**Visit note: limb-fitting clinic, demonstration hand**

The clinic shows new amputees what a body-powered prosthetic hand can do. It wants a left hand, closed by the pull of a shoulder harness, on a test handle, so that visitors and staff with two sound hands can try it. Letting go must open it, and the grip must follow the pull. No batteries.

**Use.** It should hook a bag of 2 kg, pinch a key and wrap round a bottle. The fingers must settle on uneven objects.

**Harness.** It gives 55 mm of travel and 100 N in normal use; the test pull is 200 N. The empty hand should close at 30 N or less. At 100 N the key pinch should be at least 8 N. A straight finger must survive 50 N against its pad.

**Fits to.** The harness takes a 4.8 mm ball on a 1.5 mm steel cable. The hand itself must carry the usual 1/2-20 UNF male thread, so that it can move to a patient's own socket. On the handle it must come off without tools, but not by accident, and turn to at least eight settings.

**Size.** At most 245 mm from the wrist face to the open middle fingertip, and 105 mm across the fist with the thumb on the index finger. With its handle it should weigh under 550 g; people hold it at arm's length.

**Surroundings.** Indoors, sweaty hands, damp cloth. It travels in a car that reaches 55 °C.

**Numbers.** 50 a year, at a works cost of about €900 each. We are a small prosthetics workshop with a light machine shop. There is no budget for moulds, and one fitter builds each hand.

## Design

## What 100 N and 55 mm must do

The harness offers little force and little travel, so both must be shared well. There are three load cases:

- **Grip:** 100 N on the line, 200 N in the test.
- **Bag:** 2 kg over four fingers, 4.9 N each.
- **Knock:** 50 N on the pad of the straight middle finger, 43 + 29 + 16.7 = 88.7 mm from its knuckle: 4.4 N m.

The grip must follow the pull, so the line closes the hand and springs open it.

## Sharing one pull among five digits

| Option | At the brief's limits | Verdict |
|---|---|---|
| Line straight to the fingers, thumb fixed | 25 N per finger; (25 − 7.3) × 1.6 / 16.7 = 1.7 N at a fingertip; only 19 mm of the travel used | Weak |
| A spring in each tendon | A blocked finger's spring stretches up to 19.3 mm, and its force depends on where it was blocked | Uneven |
| Line round a roller on a slider, then into the thumb; bar and pulleys for the fingers | 100 N in the thumb, 200 N on the slider, 50 N per finger | Chosen |

The slider carries a balance bar with a pulley 17 mm each side of its pivot. One tendon joins index and middle finger, another ring and little finger. The slider moves 19.3 mm and the thumb takes 9.4 mm, so the stroke is 2 × 19.3 + 9.4 = 48 mm.

The bar swings 20 degrees each way. One pair can get 2 × 17 × sin 20° = 11.6 mm ahead of the other before the bar meets its stop.

## Joints that don't eat the pull

A tendon dragged over three bare 90-degree bends, with friction of 0.2, would deliver e^(−0.2 × 4.71) = 39% of its pull. So each joint has a wheel. In knuckles, middle joints and thumb it is an acetal spool on the hinge pin; in a fingertip the tendon winds on the pin itself. The lever stays the same at every angle.

The levers shrink toward the tip, as those of the pad do, so the digit stays on its pad. At 100 N:

| Joint | Lever, mm | Torque less spring, N mm | Needed, N mm |
|---|---|---|---|
| Knuckle | 7.2 | (50 − 5.2) × 7.2 = 323 | 142, bag at the end of a 29 mm link |
| Middle joint | 3.5 | (50 − 5.9) × 3.5 = 154 | 142 |
| Fingertip | 1.6 | (50 − 7.3) × 1.6 = 68 | none from the bag |
| Thumb base | 7 | (100 − 18) × 7 = 574 | 8 N × 49.6 mm = 397 |
| Thumb tip | 3 | (100 − 17) × 3 = 249 | 8 N × 21 mm = 168 |

A torsion spring sits beside each wheel. The knuckle's asks the least tendon pull, so the knuckle leads. The thumb's are stiffest, so it lands after the fingers have curled.

The outer link's tongue turns between two cheeks. The socket's rim is the straight stop, and the knuckle, 10.6 mm in radius but only 18 mm wide, gives it a lever. In the knock, a lever of about 9 mm makes 490 N at the knuckle. Its 6 mm pin then presses the two 2.6 mm cheeks with 490 / (2 × 6 × 2.6) = 16 MPa, under half of what solid ABS bears.

## Three places for the thumb

A fixed thumb can meet the index finger or leave room for a bottle, but not both. This one swings to three locks 42 degrees apart: aside for a bag, on the index finger for a key, facing the middle finger for a bottle. The user lifts it 3.8 mm off its lock pins, turns it and lets a spring seat it.

The swing pin is 3.97 mm thick. I estimate up to 390 MPa in it at the test pull, so it is hardened 420 stainless. The lock pins stand in a steel plate that the swing pin centres while its epoxy sets, so print error doesn't reach the lock.

## A wrist that turns before it lets go

The UNF thread alone would take many turns to release and would fix only one angle. So a grooved insert screws on the hand's threaded post and clicks into a sprung latch in the handle. Twelve notches give 30-degree steps.

The line slants past the wrist, so its pull has a twisting lever of at most 13 mm: 200 × 13 = 2.6 N m. I size the tooth for 3 N m. Pressing the button 2.1 mm frees the turn. Beyond that a rubber buffer must be squeezed before the hand comes off.

## Pieces at fifty a year

There are fifteen kinds of plastic body. At an assumed €3,000 a mould that is €45,000, or €900 a hand in the first year: the whole cost aim. So they are printed. PLA softens near the car's 55 °C; ABS doesn't, and it can be reamed and takes melted-in inserts.

| Pieces | Material | Process | What it asks of the shape |
|---|---|---|---|
| Palm, back plate, knuckle blocks, links, thumb, handle | ABS | Printed, pivots reamed | Cell roofs at 45 degrees or short bridges; open bay under the back plate |
| Knuckle and middle pins, thumb base pin | Stainless 304 tube | Turned, knurled | 1 mm wall |
| Tip pins | Stainless 303 | Turned, knurled | Solid 3 mm |
| Swing pin | Stainless 420 | Turned, knurled, hardened, ground | Plain length for the bushes |
| Hanger sleeve | Stainless 304 tube | Cut | Square ends |
| Spools, pulleys | Acetal | Turned | Round, parted off |
| Springs | Stainless 301; 304 for lift and latch | Coiled | Straight legs or closed ends |
| Slider, bar, entry guide | Aluminium 6061 | Sawn, milled | Slots open to an end or side |
| Wrist body and ring, mounting plate | Aluminium 6061 | Turned, drilled; ring milled | Flat faces |
| Post, wrist insert | Stainless 303 | Turned, milled | Notches open to the front |
| Latch, lock plate, hanger | Stainless 304 | Laser-cut, then milled, reamed or bent | Flat blanks |
| Line clamp | Stainless 303 | Sawn hexagon, tapped | Holes square to flats |
| Tension screws | Brass | Turned | Hollow M3 |
| Pads, buffer | EPDM | Laser-cut | Flat |

One knuckle block serves all four fingers; the palm's sockets set their fan. Weight comes off through closed cells in the first links and thumb link, tube pins and a handle with 2 mm walls.

Bought: six U604ZZ grooved bearings, dowels, bushes, screws, inserts, crimp sleeve and ball.

## Leading the line

The pull line is 1 mm braided polyethylene and is also the thumb's tendon; the fingers have 0.6 mm braid. The line crosses the wrist bare, enters a bell mouth of 4 mm radius and runs on rollers from there. At the harness end it is knotted behind a clamp on a steel hanger, which carries a short 1.5 mm cable with the ball for the harness.

## Building and mending

1. Ream the prints, melt in the inserts, bond the pads.
2. Build each digit straight, with greased spools and its cord looped round them.
3. Fit entry guide, idler, lock plate, thumb and swing pin, then plug in the fingers, one screw each.
4. Lead the line through, pin the entry and return rollers, lay in slider and bar.
5. Knot the tendons and even out the fingers at the tension screws.
6. Close the back plate, add the wrist parts, click the hand into its handle and knot the line at the hanger.

Four screws open the back to retie the tendons. A new tendon also needs that finger's pins pressed out, because it loops round each joint.

## Verdicts, and what I gave up

- **Travel 55 mm:** met for closing the empty hand, 48 mm, or 50 mm where the thumb curls right up, if the harness length is set again when the wrist or the thumb is turned; from one outer thumb lock to the other, the line shifts by 8.8 mm. Not shown for a full 100 N grip: the braid's stretch must fit in the last 5 mm, with the tendons' share doubled by the slider, and has to be measured; if it doesn't fit, the cords must be stiffer.
- **Bag of 2 kg:** missed. At 100 N, with the load shared by four fingers, the tightest joint has 154 against 142 N mm; a strap on two fingers must lie within 15 mm of the middle joints. That is too little for a bag that can fall on a foot. The 5 mm of travel left, if stretch took none of it, would allow the middle joints 5 / (2 × π/2) = 1.6 mm more lever. That gives 50 × 5.1 − 5.9 × 3.5 = 234 N mm, still short of the 2 × 142 = 284 that two fingers need at the end of the link, and the middle joint would then close before the knuckle. So the levers and springs of all three joints have to be worked out together, with a way to keep the strap near the middle joints. Before any visitor tries the hand, its hook must be made stronger, and two fingers must have held the bag in a test.
- **Key pinch 8 N:** to be tested; about 11 N before friction.
- **Opening when let go, grip following the pull:** to be tested; friction works against the springs.
- **Closing at 30 N:** to be tested; I estimate 23 N greased, but 33 N if the pivots run dry, which misses. So a greasing interval has to be worked out and given to the clinic.
- **Test pull 200 N:** to be tested, above all the slider's roller and the return roller in the palm, which carry about 400 N each. A plain 604 bearing has a static rating of only about 350 N, so these two must first be changed for rollers rated above their load.
- **50 N on a straight finger:** to be tested; 16 MPa at the knuckle's cheeks.
- **Uneven objects, bottle:** to be tested, within the bar's 11.6 mm.
- **Length 245 mm:** met, 122.7 + 43 + 29 + 25 = 220 mm.
- **Width 105 mm:** met, about 91 mm.
- **Mass 550 g:** to be weighed with its guards; estimate 431 g without them.
- **Thread and harness fittings:** met, once the threadlocked insert is unscrewed from the post.
- **Release without tools, eight settings:** met, with twelve; release by accident is to be tested, at an estimated 20 N on the button. In six of the settings the harness must be led along the back of the handle, or the line drags on the ring.
- **Damp and 55 °C:** to be tested, mainly the bonded joints. The six rollers are of 100Cr6 bearing steel and the eight button screws of blackened steel, which rust in sweat, so they must become stainless ones. Stainless bearings are rated lower, so all six must be checked against their loads at the test pull.
- **€900:** not costed; the parts must be priced and the fitter's hours counted before release. Printing without moulds, shared knuckles and bought rollers serve it.

The grip lasts only while the user pulls. There is no tip-to-tip pinch, because the fingers curl before the thumb arrives. The bare line can snag, and at 100 N it can cut a finger caught between it and the handle. So visitors can't safely try the hand yet, and that need is missed. The clinic can have it only with guards on the handle that keep fingers off the line at all twelve settings and let the hanger slide past, at the cost of some weight. A plate beside the handle won't do: the line clamp is 26 mm clear of the handle's side with the hand closed, but only 8.5 mm with it open, less than a finger's thickness. Line and hanger must first be led further out, at an angle that the bell mouth still takes, and that path has to be worked out for both sides of the handle. The model doesn't have these guards or the stronger hook yet. Threading and knotting take the fitter's time.

design.py (build123d, millimetres) builds the pieces and their assembly, and ends with product, the parts list, where each made piece names the folder of its shop programs. Its other words: bodies: what moves as one, the first standing still; joins: how the copies of a body hold; joints: a tree, each at 0 in the pose drawn; stops: copies that meet at the end of a range; couples: gears, screws, belts and cables; springs: their two ends; cables: drawn only; order: each copy with the way it comes from, and how far; show: about six seconds of the product at work; stands: false if it is held, hung or bolted down; mounted: what a wall, door or bench holds; bends: pressed aside as the other moves; yearly: how many are made in a year; spec: the ratings, loads, sizes and flows of such a product; drives: what moves each axis; tools: tool points with their payload. Part 1 of 3:

FILE: design.py
"""Body-powered left hand on a quick-change wrist and a test handle.

One pull line runs round a pulley on a slider and on into the thumb, so thumb and fingers share its pull.
The slider's balance bar and two pulleys share the fingers' part among the four. Springs open the hand.
"""
import functools
import math
from collections import namedtuple

from build123d import *


# The hand's frame stands on the face of the wrist ring: X to the fingers, Y to the back, Z to the thumb.
# A link's frame stands on its pin: X along the link, Y to its back, Z along the pin.

# ---------------------------------------------------------------- fits and fasteners
PLAY = 0.3  # beside a printed face that moves
PUSH_FIT = 0.2  # a side, round a spigot in a print
PRESS_FIT = 0.03  # a pin in reamed ABS; a knurl or a closed end keeps it there
RUNNING_FIT = 0.1  # a pin in a bore that turns on it
METAL_PRESS_FIT = 0.02  # a dowel in reamed aluminium
SPOOL_PRESS_FIT = 0.06  # a pin in reamed acetal
PIVOT_FIT = 0.05  # a dowel in a metal bore that turns on it
KNURL_FIT = 0.2  # a running bore that a pin's knurl has to pass
GLUE_GAP = 0.3  # a side, filled with epoxy: it takes up the error of a print
LEAD_IN, DRILL_POINT = 0.4, 118
M3, M3_CLEAR, M3_PITCH = 3, 3.4, 0.5
M4, M4_CLEAR, M4_PITCH = 4, 4.3, 0.7
BUTTON_HEAD_D, BUTTON_HEAD_H, BUTTON_SEAT_D = 5.7, 1.65, 6.4  # ISO 7380 M3
SUNK_HEAD_D = 6.72  # ISO 10642 M3
INSERT_D, INSERT_L, INSERT_HOLE_L = 4, 4, 5.5  # M3 heat-set insert
SHORT_SCREW_L, WRIST_SCREW_L = 8, 12
FAR = 15  # past the skin of any link

# ---------------------------------------------------------------- finger and thumb joints
LINE_D = 1  # the pull line, of braided polyethylene, which is the thumb's tendon too
TENDON_D = 0.6  # the fingers' tendons, of the same braid
KNURL_L, PIN_SPOT_RIM, PIN_WALL = 2, 1, 1  # the 4 and 6 mm pins are tubes
CHEEK_PLAY, SPOOL_PLAY, FLANGE_W, CORD_PLAY, CORD_WAY = 0.4, 0.2, 0.5, 0.2, 1.4  # CORD_WAY: how much wider a tunnel is than its cord

# The radii of tongue and cheeks; how far the tongue's rim falls to its sides; its width; the slot in it; the pin's length and diameter.
# Neither 50 N against the pad of a straight finger nor the 200 N test pull presses an eye or a stop with more than about 20 MPa, half of what solid ABS bears.
Fork = namedtuple("Fork", "tongue cheek crown width slot pin pin_d")
KNUCKLE_FORK = Fork(7.8, 6.4, 1.2, 12.2, 6.8, 18, 6)
MIDDLE_FORK = Fork(6.4, 5.4, 1.2, 11.6, 6.8, 17, 4)
TIP_FORK = Fork(5.4, 4.2, 1, 10.4, 6.2, 15, 3)
THUMB_BASE_FORK = Fork(7.4, 6.2, 1.2, 14.6, 9.6, 20, 6)
THUMB_TIP_FORK = Fork(7.2, 5, 1.4, 14.2, 9.4, 19.6, 3)

# A spool turns on each pin: a sheave that the tendon goes once round, and beside it the arbor of the return spring.
# arm: to the middle of the cord; rim and arbor: diameters; side: of the slot, where the sheave lies.
# The arms shrink toward the tip as the pad's levers do, 1 : 0.49 : 0.22 in a finger and 1 : 0.43 in the thumb, so a digit stays on its pad.
Spool = namedtuple("Spool", "arm rim arbor cord side")
KNUCKLE_SPOOL = Spool(7.2, 15.6, 9.8, TENDON_D, 1)
MIDDLE_SPOOL = Spool(3.5, 9.4, 7.4, TENDON_D, 1)
TIP_SPOOL = Spool(1.6, 7.4, 5.8, TENDON_D, 1)  # its sheave is a groove in the pin
THUMB_BASE_SPOOL = Spool(7, 15.6, 11.2, LINE_D, -1)
THUMB_TIP_SPOOL = Spool(3, 10, 8.2, LINE_D, -1)

# preload: degrees, with the joint straight; leg: the length of the moving one. Fully bent, each wire is at under 0.7 of its strength.
Spring = namedtuple("Spring", "wire outer turns preload leg")
KNUCKLE_SPRING = Spring(0.7, 12.2, 4, 70, 8)  # 15 N mm, over the longest finger's weight and friction; 2.1 to 5.2 N of tendon, the least, so the knuckle leads
MIDDLE_SPRING = Spring(0.6, 9.4, 5, 65, 6.5)  # 2.3 to 5.9 N of tendon
TIP_SPRING = Spring(0.5, 7.4, 5, 52, 5.5)  # 2.5 to 7.3 N of tendon
THUMB_BASE_SPRING = Spring(1.1, 14.6, 4, 48, 8.5)  # 7 to 18 N of line, which carries twice what a finger's tendon does; the fingertips pass before the thumb comes
THUMB_TIP_SPRING = Spring(0.9, 11, 5, 48, 7)  # 8 to 17 N of line: the thumb lands flat, after the fingers have closed at 15 N
COIL_GAP, COIL_PLAY = 0.02, 0.5  # close wound; the coil grows as its joint straightens
FIXED_LEG, LEG_PLAY = 8.5, 0.5

# travel, and how far it is bent in the fist: degrees; window: the hood is open over the spring;
# live: the pin is fast in tongue and spool and turns in the cheeks, so that the tendon winds onto it without slipping.
# The running bores of links and spools, and the springs' arbors, are greased with silicone-PTFE grease, which ABS and acetal bear; knots and pads stay dry.
Hinge = namedtuple("Hinge", "fork spool spring travel bent window live", defaults=(False, False))
KNUCKLE_JOINT = Hinge(KNUCKLE_FORK, KNUCKLE_SPOOL, KNUCKLE_SPRING, 90, 90)
MIDDLE_JOINT = Hinge(MIDDLE_FORK, MIDDLE_SPOOL, MIDDLE_SPRING, 90, 90, window=True)
TIP_JOINT = Hinge(TIP_FORK, TIP_SPOOL, TIP_SPRING, 90, 90, live=True)
THUMB_BASE_JOINT = Hinge(THUMB_BASE_FORK, THUMB_BASE_SPOOL, THUMB_BASE_SPRING, 60, 60)
THUMB_TIP_JOINT = Hinge(THUMB_TIP_FORK, THUMB_TIP_SPOOL, THUMB_TIP_SPRING, 70, 40, window=True)  # the thumb comes to lie on the index finger
FINGER_JOINTS, THUMB_JOINTS = (KNUCKLE_JOINT, MIDDLE_JOINT, TIP_JOINT), (THUMB_BASE_JOINT, THUMB_TIP_JOINT)
HOOD_LIP, HOOD_WINDOW = -1.2, (-3.2, -0.6)

# ---------------------------------------------------------------- links
KNUCKLE_R, KNUCKLE_W, KNUCKLE_L = 10.6, KNUCKLE_FORK.pin, 10  # deeper than wide, which gives the straight stop its lever

Link = namedtuple("Link", "length shoulder root head flat base end hollow", defaults=(False,))  # shoulder, root and head: radii of the skin; flat: the palm side
FIRST_LINK = Link(40, KNUCKLE_R, 10.3, 9.2, 8.3, KNUCKLE_JOINT, MIDDLE_JOINT, hollow=True)
LONG_FIRST_LINK = Link(43, KNUCKLE_R, 10.3, 9.2, 8.3, KNUCKLE_JOINT, MIDDLE_JOINT, hollow=True)
SHORT_FIRST_LINK = Link(38, KNUCKLE_R, 10.2, 8.9, 8.2, KNUCKLE_JOINT, MIDDLE_JOINT, hollow=True)
MIDDLE_LINK = Link(24, 8.8, 8.9, 7.9, 6.7, MIDDLE_JOINT, TIP_JOINT)
LONG_MIDDLE_LINK = Link(29, 8.9, 9, 7.9, 6.7, MIDDLE_JOINT, TIP_JOINT)
SHORT_MIDDLE_LINK = Link(20, 8.6, 8.7, 7.7, 6.5, MIDDLE_JOINT, TIP_JOINT)
THUMB_LINK = Link(33, 10.1, 10.2, 10.1, 8.6, THUMB_BASE_JOINT, THUMB_TIP_JOINT, hollow=True)
CELL_END, CELL_W, CELL_FLOOR, CELL_EAVES, CELL_RIDGE = 11, 13, -1.8, 2.2, 7  # a hollow link is solid so far from each pin; its roof prints at 45 degrees
STUB_X, STUB_TAPER, ROOT_X, WAIST = -8, 0.4, 6, 0.1  # the tongue is cut from a stub behind the shoulder

# outline: (along, radius); crank: degrees toward the little finger; drop and reach: from the pin to the middle of the pad's seat, across and along it
Tip = namedtuple("Tip", "outline crank drop reach base")
FINGERTIP = Tip([(STUB_X, 6.2), (0, 7.4), (7, 7.7), (16, 7.3), (21, 6.1), (24, 3.4), (25, 0)], 0, 8.1, 16.7, TIP_JOINT)
THUMB_TIP = Tip([(STUB_X, 9.2), (0, 9.3), (7, 8.9), (15, 7.9), (24, 6.3), (29, 3.4), (30, 0)], 8, 9, 21.2, THUMB_TIP_JOINT)
ANCHOR_DEPTH, ANCHOR_WELL_D = 6.2, 5
TIP_PAD_SLOPE = THUMB_BASE_JOINT.bent + THUMB_TIP_JOINT.bent - 90  # degrees; in the fist the thumb's pad lies parallel to the index finger's middle link
KEY_X, KEY_H = 17.5, 8.8  # the padded land on the back of that link, on which the thumb pinches
TENSION_HEAD_D, TENSION_HEAD_H, TENSION_SHANK_L, TENSION_BORE = 4.5, 3.6, 6, 1.2
TENSION_NECK_D, TENSION_NECK_L, TENSION_SLOT_W, TENSION_SLOT_H, TENSION_OUT = 2.3, 1, 1.2, 1, 1.2
TENSION_WELL_D, TENSION_WELL_L = 3, 2.2
PAD_T, LINK_PAD, TIP_PAD = 1, (15, 8), (11, 7)

TENON_W, TENON_L, TENON_FLAT, TENON_DEPTH, TENON_CORNER = 13, 12, 5, 12.5, 3
KNUCKLE_SCREW_X = -KNUCKLE_L - TENON_L + 5
KNUCKLE_SCREW_Y = TENON_FLAT + 3
SHOULDER_PLAY = 0.1  # the steps of the palm's layers fill it
KNUCKLE_Y = 4.2  # the pins' height in the hand
FUNNEL_END, FUNNEL_D, TUNNEL_D = (-5.6, 0), (2.4, 8.5), (3.5, 7)  # the tendon's way through a knuckle and through the palm, clear of it at any swing of the bar

Finger = namedtuple("Finger", "name x z fan first middle room")  # room: cut from the palm above and below its middle
FINGERS = [
    Finger("index", 120, 32.3, 7, FIRST_LINK, MIDDLE_LINK, (30, 9.6)),
    Finger("middle", 122.7, 6, 0, LONG_FIRST_LINK, LONG_MIDDLE_LINK, (9.6, 14)),
    Finger("ring", 117, -13.3, -5, FIRST_LINK, MIDDLE_LINK, (9.6, 16)),  # its tip curls clear of both neighbours
    Finger("little", 112, -33.8, -13, SHORT_FIRST_LINK, SHORT_MIDDLE_LINK, (9.6, 30)),
]

# ---------------------------------------------------------------- thumb block
THUMB_X, THUMB_Y, THUMB_Z = 53, -13, 33.5
THUMB_BALL_R, THUMB_BLOCK_W = 13.3, 17
THUMB_NECK_R, THUMB_HEAD_R = 8.2, 10.6
THUMB_POST_L = round(THUMB_Y - KNUCKLE_Y + FIRST_LINK.length + KEY_H + 2 * PAD_T + THUMB_TIP.drop  # in the fist, pad lies on pad
                     - THUMB_LINK.length * math.cos(math.radians(THUMB_BASE_JOINT.bent)), 1)
LOCK_STEP = 42
THUMB_LOCKS = (-LOCK_STEP, 0, LOCK_STEP)  # aside for the hook grip, on the index for the key grip, facing the middle finger for the power grip
THUMB_LIFT = 3.8
AXLE_D, BUSH_D, BUSH_L = 4, 5.5, 3
SWING_PIN_D = 3.97  # hardened and ground; it runs and slides in the 4 mm bushes
SWING_PIN_L, SWING_PIN_SEAT, SWING_KNURL_L, DRIFT_HOLE_D = 36, 3.5, 5, 2.2
LOCK_PIN_D, LOCK_PIN_L, LOCK_PIN_SEAT, LOCK_R = 3, 10, 6.3, 7.6  # ISO 2338
LOCK_PINS, LOCK_ANGLE = 3, -25  # all three carry in every lock; the first lies so many degrees from Y toward Z
LOCK_HOLE_D, LOCK_MOUTH_D = 3.3, 4  # room for the scatter of two drill jigs and the play of the swing pin
LOCK_PLATE_T, LOCK_PLATE_RIM = 2, 3
LUG_R, LUG_L, LUG_ANGLE, LUG_SPAN = 15, 2.8, -35, 16  # it ends the swing, in a groove of the palm
LIFT_WELL_D, LIFT_WELL_L = 6.6, 5.2
SWING_PULLEY_Y, OPEN_WAY_X = -2.6, 12.5  # in the block; from OPEN_WAY_X on, the line lies in an open groove of its neck
EAR_CAP_ANGLE = 44  # the rear ear follows the ball so far from its pole, and ends in a blunt rim
REAR_EAR_X = THUMB_X - THUMB_BLOCK_W / 2 - PLAY
FRONT_EAR_X = THUMB_X + THUMB_BLOCK_W / 2 + THUMB_LIFT
RELIEF_AT, RELIEF_H, RELIEF_SKEW, RELIEF_LEAN = (56.2, -13.8, 15), 23, 14, 38  # the wedge under the thumb: the middle of its wall's foot, and degrees

Coil = namedtuple("Coil", "wire outer coils free fitted")
LIFT_SPRING = Coil(0.6, 6, 4.5, 12, LIFT_WELL_L + THUMB_LIFT)  # it seats the thumb with 5 to 11 N

# ---------------------------------------------------------------- palm
WRIST_GAP, RIM_GAP = 0.3, 0.7  # from the ring to the mounting plate, and to the printed rim round it
# A row: Z of both edges; Y of the widest line, of the back and of three places on the palm side;
# how full the outline is (2 is an ellipse); how far it bends back toward the little finger.
Row = namedtuple("Row", "x low high mid back heel hollow ball full arch")
PALM_ROWS = [
    Row(RIM_GAP, -25, 25, 0, 25, -25, -25, -25, 2, 0),
    Row(8, -25.5, 26.5, 0, 24.5, -24.5, -24.5, -24.5, 2, 0),
    Row(16, -26, 28, 0, 22, -21, -21, -21.5, 2.2, 0),
    Row(24, -26, 29, 0, 20, -18.5, -19, -20.5, 2.4, 0),
    Row(32, -27, 31.5, 0, 18.5, -18, -18, -22, 2.6, 0),
    Row(40, -30, 36, 0, 17.5, -17.5, -17, -24, 2.8, 0),
    Row(49, -34, 39, 0, 17, -17.5, -15, -24, 3, 0),
    Row(59, -38, 40, 0.5, 16.5, -17.5, -12, -20.5, 3.1, 0),
    Row(70, -41, 40, 1, 16, -16, -10, -16, 3.2, 1),
    Row(82, -42.5, 39.5, 2, 16, -12.5, -9.5, -11.5, 3.2, 3),
    Row(94, -43.5, 39.5, 3, 16, -9.5, -9.5, -10, 3.3, 6),
    Row(105, -43.5, 39.5, 3.5, 16, -9, -9, -9, 3.3, 10),
    Row(113, -42.5, 40, 4, 15, -8, -7.5, -8, 3.3, 12),
    Row(117.5, -40.5, 39, 4, 12.5, -5, -5, -5, 3.3, 7),
    Row(120, -38, 38, 4, 7.5, 0.5, 0.5, 0.5, 3.3, 0),
]
SECTION_POINTS, ARCH_CROWN_Z, ARCH_SPAN = 28, 12, 45

# ---------------------------------------------------------------- differential
DECK_Y = 0  # the plane of bar and slider
SLIDER_TRAVEL, THUMB_TRAVEL = (round(sum(joint.spool.arm * math.radians(joint.bent) for joint in digit), 1) for digit in (FINGER_JOINTS, THUMB_JOINTS))
STROKE = round(2 * SLIDER_TRAVEL + THUMB_TRAVEL)
OVERTRAVEL, OPEN_RESERVE = 4, 1.5  # of the slider, past the fist and past the open hand
BAR_X, BAR_Z = 61.3, -1  # the bar's pivot, with the hand closed
BAR_ARM, BAR_L, BAR_H, BAR_BACK, BAR_FRONT, BAR_SWING = 17, 46, 8, 7.5, 4.5, 20
PULLEY_D, PULLEY_R, PULLEY_W, PULLEY_PLAY, GROOVE_W, PULLEY_PIN_D = 12, 5, 4, 0.2, 1.5, 3
PULLEY_ROOT_D = 2 * PULLEY_R - TENDON_D
BAR_SLOT_W, BAR_SLOT_BACK, BAR_SLOT_FROM, BAR_SLOT_CORNER = PULLEY_W + 2 * PULLEY_PLAY, PULLEY_D / 2 + 0.4, BAR_ARM - PULLEY_D / 2 - 1.5, 1.6
ROLLER_D, ROLLER_W, ROLLER_HUB_D, ROLLER_GROOVE_W = 13, 4, 6.5, 2  # U604ZZ: the six rollers that the pull line runs on
LINE_R = 6  # to the middle of the line in a roller's groove
ROLLER_ROOM_R, ROLLER_ROOM_W = ROLLER_D / 2 + 0.4, ROLLER_W + 2 * PLAY  # too close for a slack line to leave the groove
SLIDER_W, SLIDER_H, SLIDER_BACK, SLIDER_FRONT, SLIDER_GAP, SLIDER_ROLLER_X = 8, 14, 23, 4.5, BAR_H + 0.4, -18.5
SLIDER_THROAT = BAR_BACK / math.cos(math.radians(BAR_SWING)) + SLIDER_W / 2 * math.tan(math.radians(BAR_SWING))
TRACK_X, TRACK_L = BAR_X - OVERTRAVEL - SLIDER_BACK, SLIDER_BACK + OVERTRAVEL + SLIDER_TRAVEL + OPEN_RESERVE + SLIDER_FRONT
RETURN_X, RETURN_TILT, RETURN_MOUTH = 20, 35, 11  # the return roller leans, to lead the line down under the bar; its slot widens at the mouth
IDLER_X, IDLER_Y, IDLER_Z = REAR_EAR_X + ROLLER_ROOM_R, -9.2, 12
ENTRY_X, ENTRY_TILT, ENTRY_SLOT_L = 31.5, 18, 12  # the entry roller leans too, in one plane with the entry guide
AXLE_L, IDLER_AXLE_L, AXLE_STOP_D = 14, 10, 5
FLOOR_Y, PARTING_Y, TRACK_Y = DECK_Y - BAR_H / 2 - 0.5, 5.5, DECK_Y - SLIDER_H / 2 - PLAY
BAY, BAY_CORNER = [(30, -16.5), (43, -16.5), (43, -26), (64, -27), (88.5, -32), (88.5, 34), (80, 34), (80, 26), (68, 24.5), (36.5, 24.5), (36.5, 6.5), (30, 6.5)], 3
TENON_POCKET_W, FLOOR_EDGE_Z, FLOOR_EDGE_W, HEEL_POCKET_Z = 15.5, 19.5, 8, -12
BACK_PLATE_X = (11.8, 89)
SHELL_WALL, BOSS_D, SPINE_CORE = 2, 10, 5
HOLLOW_X = (BACK_PLATE_X[0] + PUSH_FIT + SHELL_WALL, BACK_PLATE_X[1] - PUSH_FIT - SHELL_WALL)
SPINE_W = SLIDER_W + 2 * PLAY + 2 * SHELL_WALL
BACK_SCREWS = [(18.5, 14), (37, -22.5), (72, -34.5), (72, 32)]
BACK_SCREW_Y = PARTING_Y + SHORT_SCREW_L - INSERT_L

# ---------------------------------------------------------------- entry guide, pull line and hanger
GUIDE_X, GUIDE_LINE_H = 21, 24.5  # its roller along the hand; its line above the slider's
GUIDE_NOSE, GUIDE_TOP, GUIDE_CROWN_R, GUIDE_EDGE_R = 10.5, 8.3, 7, 1  # from the roller's axis
GUIDE_W, GUIDE_FOOT, GUIDE_FIT, GUIDE_SHAFT_W = 8, 4.7, 0.15, 3.5
THROAT_D, BELL_R, BELL_ANGLE = 1.4, 4, 40  # the bell mouth takes the line from any notch of the wrist, 30 degrees off its axis at most
SADDLE_DROP, SADDLE = 1.5, [(-13, 3.5), (-7, 8), (-1, 9), (6, 8), (11, 6)]  # the swelling of the skin round the guide: (along, radius)
CLAMP_AT = (-81.5, -46, 3.5)
HANGER_DROOP = 41  # from the pull line
HANGER_T, HANGER_W, HANGER_NOSE_R, HANGER_SHOULDER, HANGER_EYE_D = 2.5, 25, 3.5, 8.5, 2.5
STRAP_SLOT_X, STRAP_SLOT = 8, (16, 2.5)
HANGER_CORNER, EAR_RELIEF = 1.5, 2
EAR_X, EAR_R, EAR_H, EAR_GAP, BEND_R = 19.5, 4, 7.5, 15, HANGER_T
HANGER_YOKE_X = EAR_X - EAR_R - EAR_RELIEF
SLEEVE_D, SLEEVE_WALL = 5.5, 0.7
CLAMP_AF, CLAMP_LOW, CLAMP_HIGH, CLAMP_HOLE_D, CLAMP_MOUTH_D, CLAMP_HOLE_ANGLE = 9, 6.2, 7, 1.2, 2.3, 30
CLAMP_LINE_Z, CLAMP_TAIL_Z = -4, M4 / 2 + LINE_D / 2  # the line passes nearly in the hanger's plane; its tail comes back over the screw
HANGER_SCREW_L, CLAMP_SCREW_L = 25, 6
CABLE_D, CABLE_L, EYE_R = 1.5, 45, 2.8
FERRULE_D, FERRULE_L, FERRULE_AT = 3, 7, 7
TERMINAL_BALL_D, TERMINAL_D, TERMINAL_L = 4.8, 3, 8  # the 3/16 inch ball of a body-powered harness

# ---------------------------------------------------------------- wrist
RING_D, RING_L, RING_LIP = 51, 8, 1.8
WRIST_L = 26  # a round wrist unit, 51 x 26
FLANGE_D, FLANGE_T, SPIGOT_D = 48, 2, 26
JOURNAL_D, JOURNAL_PLAY, WRIST_INSERT_L, INSERT_THREAD_L = 22, 0.06, 21.5, 14
NOSE_D, NOSE_L, NOSE_BORE = 14.6, 9, 13  # the insert's cone, which pushes the latch aside
GROOVE_D, NOTCHES, NOTCH_W, NOTCH_R, NOTCH_CORNER = 18.6, 12, 2.5, 7.4, 1.05
LATCH_EYE_R, LATCH_OPEN_R, TOOTH_ROOT_R, TOOTH_CORNER = 9.45, 11.35, 1.05, 0.9
LATCH_T, LATCH_W, LATCH_PLAY, LATCH_STROKE = 4, 28, 0.1, 4
LATCH_TURN = 2.1  # a press of 6 N frees the turn and brings the buffer to the ring; to free the hand, at 3.4, takes over 20 N
LATCH_FRONT, LATCH_BACK, LATCH_CORNER = 18, 14.5, 2.5
BUTTON_W, BUTTON_OUT = 20, 5
LATCH_SEAT, RING_SEAT, LATCH_SPRING_Z, LATCH_NOTCH_W = 10.5, 21.5, 6.5, 4
LATCH_SPRING = Coil(0.4, 3.6, 10, 13, RING_SEAT - LATCH_SEAT)
BUFFER_L, BUFFER_W, BUFFER_T = 6, 5, 4  # 50 Shore A
BUFFER_SEAT = RING_SEAT - LATCH_TURN - BUFFER_L
POCKET_CORNER, POCKET_PLAY = 1.6, 0.2
WRIST_SCREW_PITCH = (14, 39)
POST_D, POST_PITCH, POST_L = 12.7, 1.27, 12.7  # 1/2-20 UNF, the thread of body-powered terminal devices
POST_HEAD_D, POST_HEAD_H, POST_AF, POST_BORE, POST_NECK_D, POST_NECK_L = 18, 3, 15, 8.5, 10.8, 2.5
POST_CHAMFER = 1
PLATE_D, PLATE_T, PLATE_BORE, PLATE_SCREW_R = 42, 4, 12.8, 16
PLATE_WINDOW_D, PLATE_WINDOW_R = 8, 15  # between the screws, to lighten it

# ---------------------------------------------------------------- handle
HANDLE_H, HANDLE_BACK, HANDLE_CORNER_X, HANDLE_FRONT_H = 100, -83, -30.5, 50
HANDLE_T = 32
HANDLE_CORNER_R, HANDLE_HEEL_R, HANDLE_BEVEL, HANDLE_EDGE_R = 16, 10, 4.5, 4
WINDOW_X, WINDOW_H, WINDOW_R, WINDOW_BEVEL = (-64, -33.5), 80, 11, 3
STRUT_W, STRUT_T = 5, 16
HANDLE_WALL, RIB_T, HANDLE_RIBS, HANDLE_RIB_PITCH, HANDLE_CROSS_RIBS = 2, 1.6, 3, 25, (-59, -38)
VENT_X, VENT_Z, VENT = -22, 2.5, (5, 1.5)

HAND = Pos(0, 0, HANDLE_H / 2)
UP = (Align.CENTER, Align.CENTER, Align.MIN)
DOWN = (Align.CENTER, Align.CENTER, Align.MAX)


def polar(radius, degrees):
    return radius * math.cos(math.radians(degrees)), radius * math.sin(math.radians(degrees))


def deck(y):
    """A sketch plane across the hand at depth y, with X and Z as its axes; its normal points to the palm side."""
    return Plane.XZ.offset(-y)


def facing(origin, z_dir):
    return Plane(origin, z_dir=z_dir).location


def drilled(diameter, depth):
    """What a twist drill takes out below Z = 0."""
    with BuildPart() as hole:
        with BuildSketch(Plane.XZ):
            Polygon((0, 0), (0, -depth - diameter / 2 / math.tan(math.radians(DRILL_POINT / 2))), (diameter / 2, -depth), (diameter / 2, 0), align=None)
        revolve(axis=Axis.Z)
    return hole.part


# ================================================================ joints
def pipe(start, end, diameter, widened=None):
    """A straight way for a cord, which may widen toward its end."""
    run = Vector(end) - Vector(start)
    with BuildPart() as bore:
        with Locations(facing(start, run)):
            if widened:
                Cone(diameter / 2, widened / 2, run.length, align=UP)
            else:
                Cylinder(diameter / 2, run.length, align=UP)
    return bore.part


def cheek_bore(joint):
    return joint.fork.pin_d + (KNURL_FIT if joint.live else -PRESS_FIT)


def tongue_bore(joint):
    return joint.fork.pin_d + (-PRESS_FIT if joint.live else RUNNING_FIT)


def spool_bore(joint):
    return joint.fork.pin_d + (-SPOOL_PRESS_FIT if joint.live else RUNNING_FIT)


def groove_w(spool):
    """For two strands side by side."""
    return 2 * spool.cord + CORD_PLAY


def groove_d(spool):
    return 2 * spool.arm - spool.cord


def sheave_w(spool):
    return groove_w(spool) + 2 * FLANGE_W


def sheave_z(joint):
    return joint.spool.side * (joint.fork.slot / 2 - SPOOL_PLAY - sheave_w(joint.spool) / 2)


def coil_z(joint):
    return -joint.spool.side * (SPOOL_PLAY + sheave_w(joint.spool)) / 2


def leg_z(joint):
    """From the middle of the coil to its fixed leg, which lies beside the sheave."""
    return joint.spool.side * (joint.spring.turns + joint.bent / 360) * (joint.spring.wire + COIL_GAP) / 2


def under_sheave(joint, x=0.0):
    """Where the tendon meets the sheave of a pin at x."""
    return Vector(x, -joint.spool.arm, sheave_z(joint))


def barrel(radius, width, crown):
    """A crowned roller about the pin: a tongue, or the socket for it."""
    with BuildPart() as roller:
        with BuildSketch(Plane.YZ):
            with BuildLine():
                rim = ThreePointArc((radius - crown, -width / 2), (radius, 0), (radius - crown, width / 2))
                Polyline(rim @ 1, (0, width / 2), (0, -width / 2), rim @ 0)
            make_face()
        revolve(axis=Axis.Z)
    return roller.part


def sector(joint, side):
    """What the other link sweeps: from the straight stop on the back to the mitre on the palm side."""
    mitre = FAR * math.tan(math.radians(joint.travel / 2))
    corners = [(0, 0), (-side * mitre, -FAR), (side * FAR, -FAR), (side * FAR, FAR), (0, FAR)]
    with BuildSketch() as swept:
        Polygon(*corners[::side], align=None)
    return swept.sketch


def pin_bore(diameter, face_z):
    """Right through, with a lead-in on the side that the pin comes from."""
    with BuildPart() as bore:
        with BuildSketch(Plane.XZ):
            r = diameter / 2
            Polygon((0, -FAR), (r, -FAR), (r, face_z - LEAD_IN), (r + LEAD_IN, face_z), (r + LEAD_IN, FAR), (0, FAR), align=None)
        revolve(axis=Axis.Z)
    return bore.part


@functools.cache
def fork_cutter(joint):
    """Leaves a socket with two cheeks at the end of a link, and a pocket for the spring's fixed leg. The socket's rim is the straight stop."""
    fork, seat, reach = joint.fork, joint.spring.outer / 2, FIXED_LEG + LEG_PLAY
    drop = seat - joint.spring.wire - LEG_PLAY
    with BuildPart() as cutter:
        extrude(sector(joint, 1), FAR, both=True)
        Cylinder(fork.cheek, 3 * FAR, mode=Mode.SUBTRACT)
        extrude(sector(joint, 1), fork.width / 2 + PLAY, both=True)
        add(barrel(fork.tongue + CHEEK_PLAY, fork.width + 2 * PLAY, fork.crown))
        with BuildSketch(Plane.XY.offset(sheave_z(joint))):
            Circle(joint.spool.rim / 2 + PLAY)
            Rectangle(FAR, joint.spool.arm + joint.spool.cord, rotation=-joint.travel, align=(Align.MIN, Align.MAX))
        extrude(amount=sheave_w(joint.spool) / 2 + PLAY, both=True)
        with BuildSketch(Plane.XY.offset(coil_z(joint) + leg_z(joint))):
            Polygon((0, seat), (-reach, seat), (-reach, drop), (drop - reach, 0), (0, 0), align=None)
        extrude(amount=joint.spring.wire / 2 + LEG_PLAY, both=True)
        with Locations(Plane.XY.offset(fork.pin / 2), Plane.YX.offset(fork.pin / 2)):
            Cylinder(fork.pin_d / 2 + PIN_SPOT_RIM, FAR, align=UP)
        add(pin_bore(cheek_bore(joint), fork.pin / 2))
    return cutter.part


@functools.cache
def tongue_cutter(joint):
    """Leaves a tongue at the root of a link, open on the palm side for spool and spring. Where they leave room it has a hood, slit for the fixed leg."""
    fork, seat, mouth = joint.fork, joint.spring.outer / 2, joint.spring.leg + LEG_PLAY
    slit, sheave_room = coil_z(joint) + leg_z(joint), SPOOL_PLAY + sheave_w(joint.spool) + PLAY
    with BuildPart() as cutter:
        extrude(sector(joint, -1), FAR, both=True)
        with Locations(*[Plane((0, 0, side * fork.width / 2), x_dir=(-1, 0, 0), z_dir=(0, 0, side)) for side in (1, -1)]):
            Cylinder(fork.cheek + CHEEK_PLAY, FAR - fork.width / 2, align=UP)
        add(barrel(fork.tongue, fork.width, fork.crown), mode=Mode.SUBTRACT)
        with BuildSketch():
            Circle(seat + COIL_PLAY)
            Polygon((-FAR, HOOD_LIP), (-FAR, -FAR), (mouth, -FAR), (mouth, seat), (0, seat), (0, HOOD_LIP), align=None)
        extrude(amount=fork.slot / 2, both=True)
        with Locations((0, 0, joint.spool.side * (fork.slot - sheave_room) / 2)):
            Cylinder(joint.spool.rim / 2 + PLAY, sheave_room)
        with Locations((HOOD_WINDOW[1], HOOD_LIP, slit)):
            Box(FAR, FAR, joint.spring.wire + 2 * PLAY, align=(Align.MAX, Align.MIN, Align.CENTER))
            if joint.window:
                Box(HOOD_WINDOW[1] - HOOD_WINDOW[0], FAR, fork.slot / 2, align=(Align.MAX, Align.MIN, Align.MAX if joint.spool.side > 0 else Align.MIN))
        add(pin_bore(tongue_bore(joint), fork.width / 2))
    return cutter.part


def spindle(outline):
    """The half section of a round link through (along, radius) points."""
    points = [(x, -r) for x, r in outline]
    first_x, (last_x, last_y) = points[0][0], points[-1]
    with BuildSketch() as section:
        with BuildLine():
            Spline(*points, tangents=None if last_y else [Vector(points[1]) - Vector(points[0]), (0, 1)])
            corners = [points[-1], (last_x, 0), (first_x, 0), points[0]]
            Polyline(*dict.fromkeys(corners))
        make_face()
    return section.sketch


def dome(x, radius):
    """Outline points of a round head about a pin at x."""
    return [(x + polar(radius, angle)[0], polar(radius, angle)[1]) for angle in (90, 65, 40)]


def along_x(x, y=0.0, z=0.0):
    return facing((x, y, z), (1, 0, 0))


# ================================================================ fingers and thumb
KEY_SEAT = Plane((KEY_X, KEY_H, 0), x_dir=(1, 0, 0), z_dir=(0, 1, 0))


def link(size, key_land=False):
    outline = [(STUB_X, size.shoulder - STUB_TAPER), (0, size.shoulder), (ROOT_X, size.root),
               ((ROOT_X + size.length) / 2, (size.root + size.head) / 2 - WAIST), *dome(size.length, size.head)]
    with BuildPart() as part:
        revolve(spindle(outline), Axis.X)
        split(bisect_by=Plane.XZ.offset(size.flat), keep=Keep.BOTTOM)
        if size.base is KNUCKLE_JOINT:
            Box(8 * FAR, 2 * FAR, KNUCKLE_W, mode=Mode.INTERSECT)
        if key_land:
            extrude(KEY_SEAT * pad_outline(TIP_PAD), -KEY_H)
        if size.hollow:
            half = [(CELL_FLOOR, CELL_W / 2), (CELL_EAVES, CELL_W / 2), (CELL_RIDGE, CELL_W / 2 - CELL_RIDGE + CELL_EAVES)]
            with BuildSketch(Plane.YZ.offset(CELL_END)):
                Polygon(*[(y, -z) for y, z in half], *reversed(half), align=None)
            extrude(amount=size.length - 2 * CELL_END, mode=Mode.SUBTRACT)
        add(tongue_cutter(size.base), mode=Mode.SUBTRACT)
        add(Pos(size.length, 0, 0) * fork_cutter(size.end), mode=Mode.SUBTRACT)
        add(pipe(under_sheave(size.base), under_sheave(size.end, size.length), size.base.spool.cord + CORD_WAY), mode=Mode.SUBTRACT)
    return part.part


def make_first_link():
    return link(FIRST_LINK)


def make_long_first_link():
    return link(LONG_FIRST_LINK)


def make_short_first_link():
    return link(SHORT_FIRST_LINK)


def make_middle_link():
    """The index finger's."""
    return link(MIDDLE_LINK, key_land=True)


def make_ring_middle_link():
    return link(MIDDLE_LINK)


def make_long_middle_link():
    return link(LONG_MIDDLE_LINK)


def make_short_middle_link():
    return link(SHORT_MIDDLE_LINK)


def make_thumb_link():
    return link(THUMB_LINK)


def anchor_seat(size):
    """The floor of the well for the tension screw, facing out of the tip, in line with the tendon as it leaves the last sheave."""
    nose = (Rot(0, -size.crank, 0) * Pos(size.outline[-1][0], 0, 0)).position
    return facing(nose, nose - under_sheave(size.base)) * Pos(0, 0, -ANCHOR_DEPTH)


def tip_pad_seat(size):
    return Rot(0, 0, TIP_PAD_SLOPE) * Rot(0, -size.crank, 0) * Plane.XZ.offset(size.drop).location * Pos(size.reach, 0, 0)


def tip(size):
    with BuildPart() as part:
        revolve(Rot(0, -size.crank, 0) * spindle(size.outline), Axis.X.located(Rot(0, -size.crank, 0)))
        split(bisect_by=Plane(tip_pad_seat(size)), keep=Keep.BOTTOM)
        add(tongue_cutter(size.base), mode=Mode.SUBTRACT)
        with Locations(anchor_seat(size)):
            Cylinder(ANCHOR_WELL_D / 2, FAR, align=UP, mode=Mode.SUBTRACT)
            Cylinder(INSERT_D / 2, INSERT_L, align=DOWN, mode=Mode.SUBTRACT)
            Cylinder(M3_CLEAR / 2, TENSION_SHANK_L + 0.5, align=DOWN, mode=Mode.SUBTRACT)
        add(pipe(under_sheave(size.base), anchor_seat(size).position, size.base.spool.cord + CORD_WAY), mode=Mode.SUBTRACT)
    return part.part


def make_fingertip():
    return tip(FINGERTIP)


def make_thumb_tip():
    return tip(THUMB_TIP)


def tenon_section(play=0.0):
    """Its back lies on the socket's roof, and takes the screw."""
    with BuildSketch(Plane.YZ.offset(-KNUCKLE_L)) as section:
        with Locations((TENON_FLAT, 0)):
            RectangleRounded(TENON_DEPTH + play, TENON_W + 2 * play, TENON_CORNER, align=(Align.MAX, Align.CENTER))
    return section.sketch


def make_knuckle():
    with BuildPart() as knuckle:
        with BuildSketch():
            with BuildLine():
                head = CenterArc((0, 0), KNUCKLE_R, -90, 90)
                Polyline(head @ 1, (-KNUCKLE_L, 0), (-KNUCKLE_L, -KNUCKLE_R), head @ 0)
            make_face()
        revolve(axis=Axis.X)
        Box(4 * FAR, 2 * FAR, KNUCKLE_W, mode=Mode.INTERSECT)
        extrude(tenon_section(), -TENON_L)
        chamfer(knuckle.faces().sort_by(Axis.X)[0].edges(), LEAD_IN)
        add(fork_cutter(KNUCKLE_JOINT), mode=Mode.SUBTRACT)
        add(pipe(under_sheave(KNUCKLE_JOINT), (-KNUCKLE_L - TENON_L - 1, *FUNNEL_END), *FUNNEL_D), mode=Mode.SUBTRACT)
        with Locations(facing((KNUCKLE_SCREW_X, TENON_FLAT, 0), (0, 1, 0))):
            Cylinder(INSERT_D / 2, INSERT_HOLE_L, align=DOWN, mode=Mode.SUBTRACT)
    return knuckle.part


def fan(radius, middle, span):
    """A sector about the origin of the sketch; degrees."""
    Circle(radius)
    Polygon((0, 0), *(polar(2 * radius, middle + k * span / 2) for k in (-1, 0, 1)), align=None, mode=Mode.INTERSECT)


SWING_EXIT = Vector(0, SWING_PULLEY_Y, -LINE_R)  # where the line leaves the roller on the swing pin


def make_thumb_block():
    """The swing pin runs along Y, in a bush at each end; the wrist lies toward +Y and the hollow of the palm toward +Z."""
    sheave = under_sheave(THUMB_BASE_JOINT, THUMB_POST_L)
    open_way = SWING_EXIT + (sheave - SWING_EXIT) * (OPEN_WAY_X / THUMB_POST_L)
    with BuildPart() as block:
        Sphere(THUMB_BALL_R, rotation=(90, 0, -90))
        Box(4 * FAR, THUMB_BLOCK_W, 4 * FAR, mode=Mode.INTERSECT)
        revolve(spindle([(THUMB_NECK_R, THUMB_NECK_R), (THUMB_BALL_R - 1, THUMB_NECK_R + 0.1), (THUMB_POST_L - 4, THUMB_HEAD_R - 0.4),
                         *dome(THUMB_POST_L, THUMB_HEAD_R)]), Axis.X)
        with BuildSketch(Plane.XZ.offset(THUMB_BLOCK_W / 2)):
            fan(LUG_R, 180 + LUG_ANGLE, LUG_SPAN)
        extrude(amount=-LUG_L)
        add(Pos(THUMB_POST_L, 0, 0) * fork_cutter(THUMB_BASE_JOINT), mode=Mode.SUBTRACT)

        # the roller's slot, open toward the palm for the line in every lock, and the line's way on to the thumb
        with BuildSketch(Plane.XZ.offset(-SWING_PULLEY_Y)):
            Circle(ROLLER_ROOM_R)
            for heading in (100, 90 + LOCK_STEP):
                Rectangle(2 * FAR, 2 * ROLLER_ROOM_R, rotation=heading, align=(Align.MIN, Align.CENTER))
        extrude(amount=ROLLER_ROOM_W / 2, both=True, mode=Mode.SUBTRACT)
        with Locations(facing((0, SWING_PULLEY_Y - ROLLER_W / 2, 0), (0, 1, 0))):
            Cylinder(ROLLER_HUB_D / 2, PLAY, align=DOWN)  # the line presses the roller's inner ring on this pad
        add(pipe(SWING_EXIT, sheave, LINE_D + CORD_WAY), mode=Mode.SUBTRACT)
        with BuildSketch(Plane(open_way, x_dir=(0, -1, 0), z_dir=sheave - SWING_EXIT)):
            Rectangle(FAR, LINE_D + CORD_WAY - PLAY, align=(Align.MIN, Align.CENTER))
        extrude(amount=(sheave - open_way).length, mode=Mode.SUBTRACT)

        Cylinder((AXLE_D + 2 * PLAY) / 2, THUMB_BLOCK_W, rotation=(90, 0, 0), mode=Mode.SUBTRACT)
        with Locations(*BUSH_SEATS):
            Cylinder((BUSH_D - PRESS_FIT) / 2, BUSH_L, align=DOWN, mode=Mode.SUBTRACT)
        with Locations(*[facing(hole, (0, 1, 0)) for hole in lock_holes()]):
            add(drilled(LOCK_HOLE_D, LOCK_PIN_L - LOCK_PIN_SEAT), mode=Mode.SUBTRACT)
            CounterSinkHole(LOCK_HOLE_D / 2, LOCK_MOUTH_D / 2, 1, 90)
    return block.part


BUSH_SEATS = [facing((0, side * THUMB_BLOCK_W / 2, 0), (0, side, 0)) for side in (1, -1)]


def lock_holes():
    """One more than the pins at each end of their row."""
    return [(x, THUMB_BLOCK_W / 2, z) for x, z in (polar(LOCK_R, 180 + LOCK_ANGLE - k * LOCK_STEP) for k in range(-1, LOCK_PINS + 1))]


LOCK_PIN_SEATS = [polar(LOCK_R, LOCK_ANGLE - k * LOCK_STEP) for k in range(LOCK_PINS)]  # Y and Z about the swing pin


def lock_plate_outline(play=0.0):
    with BuildSketch() as outline:
        fan(LOCK_R, LOCK_ANGLE - (LOCK_PINS - 1) * LOCK_STEP / 2, (LOCK_PINS - 1) * LOCK_STEP)
        offset(amount=LOCK_PLATE_RIM + play)
    return outline.sketch


def make_lock_plate():
    """Its four bores are reamed in one jig, so the swing pin places the lock pins, and the print doesn't."""
    with BuildPart() as plate:
        extrude(lock_plate_outline(), LOCK_PLATE_T)
        Hole(AXLE_D / 2)
        with Locations(*LOCK_PIN_SEATS):
            Hole((LOCK_PIN_D - METAL_PRESS_FIT) / 2)
    return plate.part


def knurled_pin(diameter, length, wall=None):
    """It goes in by its chamfered end, at Z = 0. The knurl toward its other end bites into the plastic; it is drawn plain."""
    with BuildPart() as pin:
        Cylinder(diameter / 2, length, align=UP)
        chamfer(pin.edges().sort_by(Axis.Z)[0], LEAD_IN)
        if wall:
            Hole(diameter / 2 - wall)
    return pin.part


def make_hinge_pin():
    return knurled_pin(KNUCKLE_FORK.pin_d, KNUCKLE_FORK.pin, PIN_WALL)


def make_middle_pin():
    return knurled_pin(MIDDLE_FORK.pin_d, MIDDLE_FORK.pin, PIN_WALL)


def make_tip_pin():
    """Knurled beside its groove, where it lies in the fingertip's tongue."""
    with BuildPart() as pin:
        add(knurled_pin(TIP_FORK.pin_d, TIP_FORK.pin))
        with Locations((0, 0, TIP_FORK.pin / 2 + sheave_z(TIP_JOINT))):
            Cylinder(TIP_FORK.pin_d, groove_w(TIP_SPOOL), mode=Mode.SUBTRACT)
            Cylinder(groove_d(TIP_SPOOL) / 2, groove_w(TIP_SPOOL))
    return pin.part


def make_thumb_pin():
    return knurled_pin(THUMB_BASE_FORK.pin_d, THUMB_BASE_FORK.pin, PIN_WALL)


def make_thumb_tip_pin():
    return knurled_pin(THUMB_TIP_FORK.pin_d, THUMB_TIP_FORK.pin)


def make_swing_pin():
    return knurled_pin(SWING_PIN_D, SWING_PIN_L)


def spool_length(joint):
    return joint.fork.slot - 2 * SPOOL_PLAY


def spool(joint):
    """About Z, with the sheave at the upper end. On a live pin only the flange between tendon and spring is left of that."""
    size, top = joint.spool, spool_length(joint) / 2
    with BuildPart() as part:
        Cylinder(size.arbor / 2, 2 * top)
        chamfer(part.edges().sort_by(Axis.Z)[0], LEAD_IN)
        with Locations((0, 0, top - sheave_w(size) / 2)):
            Cylinder(size.rim / 2, sheave_w(size))
            Cylinder(size.rim, groove_w(size), mode=Mode.SUBTRACT)
            if joint.live:
                Cylinder(size.rim, FAR, align=UP, mode=Mode.SUBTRACT)
            else:
                Cylinder(groove_d(size) / 2, groove_w(size))
        Hole(spool_bore(joint) / 2)
    return part.part


def make_knuckle_spool():
    return spool(KNUCKLE_JOINT)


def make_middle_spool():
    return spool(MIDDLE_JOINT)


def make_tip_spool():
    return spool(TIP_JOINT)


def make_thumb_base_spool():
    return spool(THUMB_BASE_JOINT)


def make_thumb_tip_spool():
    return spool(THUMB_TIP_JOINT)


def torsion_spring(joint):
    """About Z. The fixed leg points to -X; the other lies in the outer link, which is bent."""
    size, rise = joint.spring, leg_z(joint)
    radius = (size.outer - size.wire) / 2
    with BuildPart() as spring:
        with BuildSketch(Plane.XZ):
            with Locations((radius, 0)):
                RectangleRounded(size.wire, 2 * abs(rise) + size.wire, size.wire * 0.4)
        revolve(axis=Axis.Z)
        with Locations(facing((0, radius, rise), (-1, 0, 0))):
            Cylinder(size.wire / 2 - 0.01, FIXED_LEG, align=UP)
        with Locations(Rot(0, 0, -joint.bent) * facing((0, radius, -rise), (1, 0, 0))):
            Cylinder(size.wire / 2 - 0.01, size.leg, align=UP)
    return spring.part


def make_knuckle_spring():
    return torsion_spring(KNUCKLE_JOINT)


def make_finger_spring():
    return torsion_spring(MIDDLE_JOINT)


def make_tip_spring():
    return torsion_spring(TIP_JOINT)


def make_thumb_base_spring():
    return torsion_spring(THUMB_BASE_JOINT)


def make_thumb_tip_spring():
    return torsion_spring(THUMB_TIP_JOINT)


def tube(diameter, wall, length):
    with BuildPart() as part:
        with BuildSketch():
            Circle(diameter / 2)
            Circle(diameter / 2 - wall, mode=Mode.SUBTRACT)
        extrude(amount=length)
    return part.part


def pad_outline(size):
    with BuildSketch() as outline:
        SlotOverall(*size)
    return outline.sketch


def pad(size):
    with BuildPart() as part:
        extrude(pad_outline(size), PAD_T)
    return part.part


def make_link_pad():
    return pad(LINK_PAD)


def make_tip_pad():
    return pad(TIP_PAD)


def make_tension_screw():
    """A hollow M3 screw. The tendon's knot lies in a well under its slot; turning it out shortens the tendon, and locking lacquer keeps it set."""
    with BuildPart() as screw:
        Cylinder(M3 / 2, TENSION_SHANK_L, align=DOWN)
        chamfer(screw.edges().sort_by(Axis.Z)[0], LEAD_IN)
        with Locations((0, 0, -TENSION_NECK_L)):
            Cylinder(M3, TENSION_NECK_L, align=UP, mode=Mode.SUBTRACT)
            Cylinder(TENSION_NECK_D / 2, TENSION_NECK_L, align=UP)
        Cylinder(TENSION_HEAD_D / 2, TENSION_HEAD_H, align=UP)
        Cylinder(TENSION_BORE / 2, FAR, mode=Mode.SUBTRACT)
        with Locations((0, 0, TENSION_HEAD_H)):
            add(drilled(TENSION_WELL_D, TENSION_WELL_L), mode=Mode.SUBTRACT)
            Box(FAR, TENSION_SLOT_W, TENSION_SLOT_H, align=DOWN, mode=Mode.SUBTRACT)
    return screw.part


def coil(size):
    return tube(size.outer, size.wire, size.fitted)


def make_lift_spring():
    return coil(LIFT_SPRING)


# ================================================================ palm
def palm_section(row, wall):
    """A rounded outline whose palm side passes over the heel, the hollow and the ball of the thumb; wall: so far inside the skin."""
    row = row._replace(low=row.low + wall, high=row.high - wall, back=row.back - wall, heel=row.heel + wall, hollow=row.hollow + wall, ball=row.ball + wall)
    points = []
    for k in range(SECTION_POINTS):
        across, out = (math.copysign(abs(v) ** (2 / row.full), v) for v in polar(1, 360 * k / SECTION_POINTS))
        across, out = round(across, 6), round(out, 6)
        mound = math.sin(min(abs(across) / 0.75, 1) * math.pi / 2) ** 2
        palm_y = row.hollow + mound * ((row.ball if across > 0 else row.heel) - row.hollow)
        y = row.mid + abs(out) * ((row.back if out > 0 else palm_y) - row.mid)
        z = (row.low + row.high) / 2 + across * (row.high - row.low) / 2
        points.append(Vector(row.x - row.arch * ((z - ARCH_CROWN_Z) / ARCH_SPAN) ** 2, y, z))
    start = SECTION_POINTS // 4
    return Wire([Edge.make_spline(points[start:] + points[:start], periodic=True, parameters=list(range(SECTION_POINTS + 1)))])


@functools.cache
def palm_skin(wall=0):
    return Solid.make_loft([palm_section(row, wall) for row in (PALM_ROWS[:-2] if wall else PALM_ROWS)])


def knuckle_place(finger):
    return Pos(finger.x, KNUCKLE_Y, finger.z) * Rot(0, -finger.fan, 0)


def knuckle_seats():
    """The room for each finger in front of the palm, with a socket for its tenon, a screw hole and a tunnel to the bay."""
    with BuildPart() as seats:
        for finger, z in zip(FINGERS, TENDON_Z):
            above, below = finger.room
            with Locations(knuckle_place(finger) * Pos(-KNUCKLE_L - SHOULDER_PLAY, 0, -below)):
                Box(3 * FAR, 3 * FAR, above + below, align=(Align.MIN, Align.CENTER, Align.MIN))
            extrude(knuckle_place(finger) * tenon_section(PUSH_FIT), -TENON_L - 1)
            sheave = (knuckle_place(finger) * Pos(under_sheave(KNUCKLE_JOINT))).position
            add(pipe(sheave, (BAR_X + SLIDER_TRAVEL / 2, DECK_Y, z), *TUNNEL_D))
            with Locations(knuckle_screw_seat(finger)):
                Cylinder(BUTTON_SEAT_D / 2, FAR, align=UP)
                Cylinder(M3_CLEAR / 2, SHORT_SCREW_L / 2, align=DOWN)
    return seats.part


BELL_L = BELL_R * math.sin(math.radians(BELL_ANGLE))

def guide_outline():
    """About its roller; the line comes in along X, over the top."""
    with BuildSketch() as outline:
        with Locations((-GUIDE_NOSE, -GUIDE_FOOT)):
            Rectangle(GUIDE_NOSE + ROLLER_ROOM_R, GUIDE_FOOT + GUIDE_TOP, align=(Align.MIN, Align.MIN))
        fillet(outline.vertices().sort_by_distance((FAR, FAR, 0))[0], GUIDE_CROWN_R)
    return outline.sketch


def make_entry_guide():
    """Hard anodised. Its bell mouth leads the line onto a roller, which turns it into the palm. The pull presses the guide into its pocket."""
    with BuildPart() as guide:
        extrude(guide_outline(), GUIDE_W / 2, both=True)
        fillet(guide.edges().filter_by(Plane.XY).filter_by(lambda e: e.center().X > 1 - GUIDE_NOSE and e.center().Y > 1 - GUIDE_FOOT), GUIDE_EDGE_R)
        with Locations((-ROLLER_ROOM_R, 0, 0)):
            Box(2 * FAR, 2 * FAR, ROLLER_ROOM_W, align=(Align.MIN, Align.CENTER, Align.CENTER), mode=Mode.SUBTRACT)
        Hole((AXLE_D - METAL_PRESS_FIT) / 2)
        with BuildSketch(Plane(origin=(BELL_L - GUIDE_NOSE, LINE_R, 0))):
            with BuildLine():
                bell = CenterArc((0, THROAT_D / 2 + BELL_R), BELL_R, -90, -BELL_ANGLE)
                Polyline(bell @ 1, (-BELL_L, 0), (GUIDE_NOSE, 0), (GUIDE_NOSE, THROAT_D / 2), bell @ 0)
            make_face()
        revolve(axis=Axis((0, LINE_R, 0), (1, 0, 0)), mode=Mode.SUBTRACT)
    return guide.part


def guide_saddle():
    with BuildPart() as saddle:
        revolve(Pos(0, -SADDLE_DROP, 0) * spindle(SADDLE), Axis((0, -SADDLE_DROP, 0), (1, 0, 0)))
    return saddle.part


def guide_pocket():
    """The guide stands on its floor and against its rear wall; the roller reaches lower, and a shaft leads the line down to the entry roller."""
    with BuildPart() as pocket:
        with Locations((-GUIDE_NOSE, -GUIDE_FOOT, 0)):
            Box(GUIDE_NOSE + ROLLER_ROOM_R + PLAY, 2 * FAR, GUIDE_W + 2 * GUIDE_FIT, align=(Align.MIN, Align.MIN, Align.CENTER))
        Cylinder(ROLLER_ROOM_R - GUIDE_FIT, ROLLER_ROOM_W)
        with Locations((ROLLER_ROOM_R + PLAY, 0, 0)):
            Box(GUIDE_SHAFT_W, GUIDE_LINE_H - 2 * LINE_R, ROLLER_ROOM_W, align=(Align.MAX, Align.MAX, Align.CENTER))
    return pocket.part


def about_y(x, y, z):
    """For pieces that turn about the hand's Y; their Y points away from the thumb."""
    return Pos(x, y, z) * Rot(-90, 0, 0)


# The rollers, in the line's order. The entry roller and the return roller each lie in line with one side of the slider's.
ENTRY_PLANE = about_y(0, DECK_Y, BAR_Z + LINE_R) * Rot(ENTRY_TILT, 0, 0)
GUIDE_ROLLER = ENTRY_PLANE * Pos(GUIDE_X, LINE_R - GUIDE_LINE_H, 0) * Rot(180, 0, 0)
ENTRY_ROLLER = ENTRY_PLANE * Pos(ENTRY_X, -LINE_R, 0)
SLIDER_ROLLER = about_y(BAR_X + SLIDER_ROLLER_X, DECK_Y, BAR_Z)
RETURN_ROLLER = about_y(RETURN_X, DECK_Y, BAR_Z - LINE_R) * Rot(RETURN_TILT, 0, 0) * Pos(0, -LINE_R, 0)
IDLER_ROLLER = about_y(IDLER_X, IDLER_Y, IDLER_Z)
SWING_ROLLER = Plane((THUMB_X - SWING_PULLEY_Y, THUMB_Y, THUMB_Z), x_dir=(0, 1, 0), z_dir=(1, 0, 0)).location
ENTRY_RUN, RETURN_RUN, IDLER_RUN = 7, 7.5, 6  # degrees by which the line leans back to the entry roller, and rises as it leaves the return roller and meets the idler
THROAT = GUIDE_ROLLER * Pos(2 * BELL_L / 3 - GUIDE_NOSE, LINE_R, 0)  # where the line, as it comes, points at the guide's axis
# Their axles in the palm: foot and length.
ROLLER_AXLES = [(ENTRY_ROLLER * Pos(0, 0, -AXLE_L / 2), AXLE_L), (RETURN_ROLLER * Pos(0, 0, -AXLE_L / 2), AXLE_L),
                (IDLER_ROLLER * Pos(0, 0, FLOOR_Y - IDLER_Y - IDLER_AXLE_L), IDLER_AXLE_L)]
BAR_PULLEYS = [BAR_Z + BAR_ARM, BAR_Z - BAR_ARM]
TENDON_Z = [z + side * PULLEY_R for z in BAR_PULLEYS for side in (1, -1)]
PLATE_SCREWS = [polar(PLATE_SCREW_R, 45 + 90 * k) for k in range(4)]
PLATE_WINDOWS = [polar(PLATE_WINDOW_R, 90 * k) for k in range(4)]
WRIST_AXES = Plane.YZ.location  # a wrist piece's Z runs along the forearm, its X to the back of the hand


def on_roller(roller, degrees):
    return (roller * Pos(*polar(LINE_R, degrees), 0)).position


def knuckle_screw_seat(finger):
    return knuckle_place(finger) * facing((KNUCKLE_SCREW_X, KNUCKLE_SCREW_Y, 0), (0, 1, 0))


def back_screw_seats(y):
    return [facing((x, y, z), (0, 1, 0)) for x, z in BACK_SCREWS]


def slider_track(y):
    with BuildSketch(deck(y)) as track:
        with Locations((TRACK_X, BAR_Z)):
            Rectangle(TRACK_L, SLIDER_W + 2 * PLAY, align=(Align.MIN, Align.CENTER))
    return track.sketch


def thumb_ears():
    """The back of the thumb's ball, and the web in front of it, which carry the swing pin."""
    nose = REAR_EAR_X - SWING_PIN_SEAT + SWING_PIN_L - THUMB_X
    with BuildPart() as ears:
        with BuildSketch():
            with BuildLine():
                cap = CenterArc((0, 0), THUMB_BALL_R, 180, -EAR_CAP_ANGLE)
                web = RadiusArc((FRONT_EAR_X - THUMB_X - 1, THUMB_NECK_R + 0.5), (nose, AXLE_D), 2 * THUMB_BALL_R)
                Line(cap @ 1, web @ 0)
                Polyline(web @ 1, (nose, 0), cap @ 0)
            make_face()
        revolve(axis=Axis.X)
    return ears.part


def thumb_socket():
    """Room for the ball, lifted or seated, for its lug, and for its neck in the power grip; the seat of the lock plate, and the holes for spring, pins and the drift that drives the swing pin out."""
    rear, front, rim = REAR_EAR_X - THUMB_X, FRONT_EAR_X - THUMB_X, THUMB_BALL_R - 2.4
    with BuildPart() as socket:
        with BuildSketch():
            with BuildLine():
                crown = ThreePointArc((rear, -rim), ((rear + front) / 2, -THUMB_BALL_R - 2 * PLAY), (front, -rim))
                Polyline(crown @ 1, (front, 0), (rear, 0), crown @ 0)
            make_face()
        revolve(axis=Axis.X)
        with BuildSketch(Plane.XZ.rotated((THUMB_LOCKS[-1], 0, 0))):
            with Locations(((rear + front) / 2, 0)):
                RectangleRounded(front - rear, 2 * THUMB_NECK_R + 2, THUMB_NECK_R - 1)
        extrude(amount=THUMB_POST_L)
        with BuildSketch(Plane.YZ.offset(front)):
            fan(LUG_R + PLAY, LUG_ANGLE, LUG_SPAN + 2 * LOCK_STEP)
        extrude(amount=-THUMB_LIFT - LUG_L - PLAY)
        with Locations(along_x(front)):
            Cylinder(LIFT_WELL_D / 2, LIFT_WELL_L, align=UP)
        with Locations(along_x(rear - SWING_PIN_SEAT)):
            Cylinder((SWING_PIN_D - PRESS_FIT) / 2, SWING_PIN_L + FAR, align=UP)
            Cylinder(DRIFT_HOLE_D / 2, SWING_PIN_SEAT, align=DOWN)
        extrude(Plane.YZ.offset(rear) * lock_plate_outline(GLUE_GAP), LOCK_PLATE_T, both=True)
        with Locations(*[along_x(rear, y, z) for y, z in LOCK_PIN_SEATS]):
            Cylinder(LOCK_PIN_D / 2 + GLUE_GAP, LOCK_PIN_SEAT + GLUE_GAP, align=DOWN)
    return socket.part
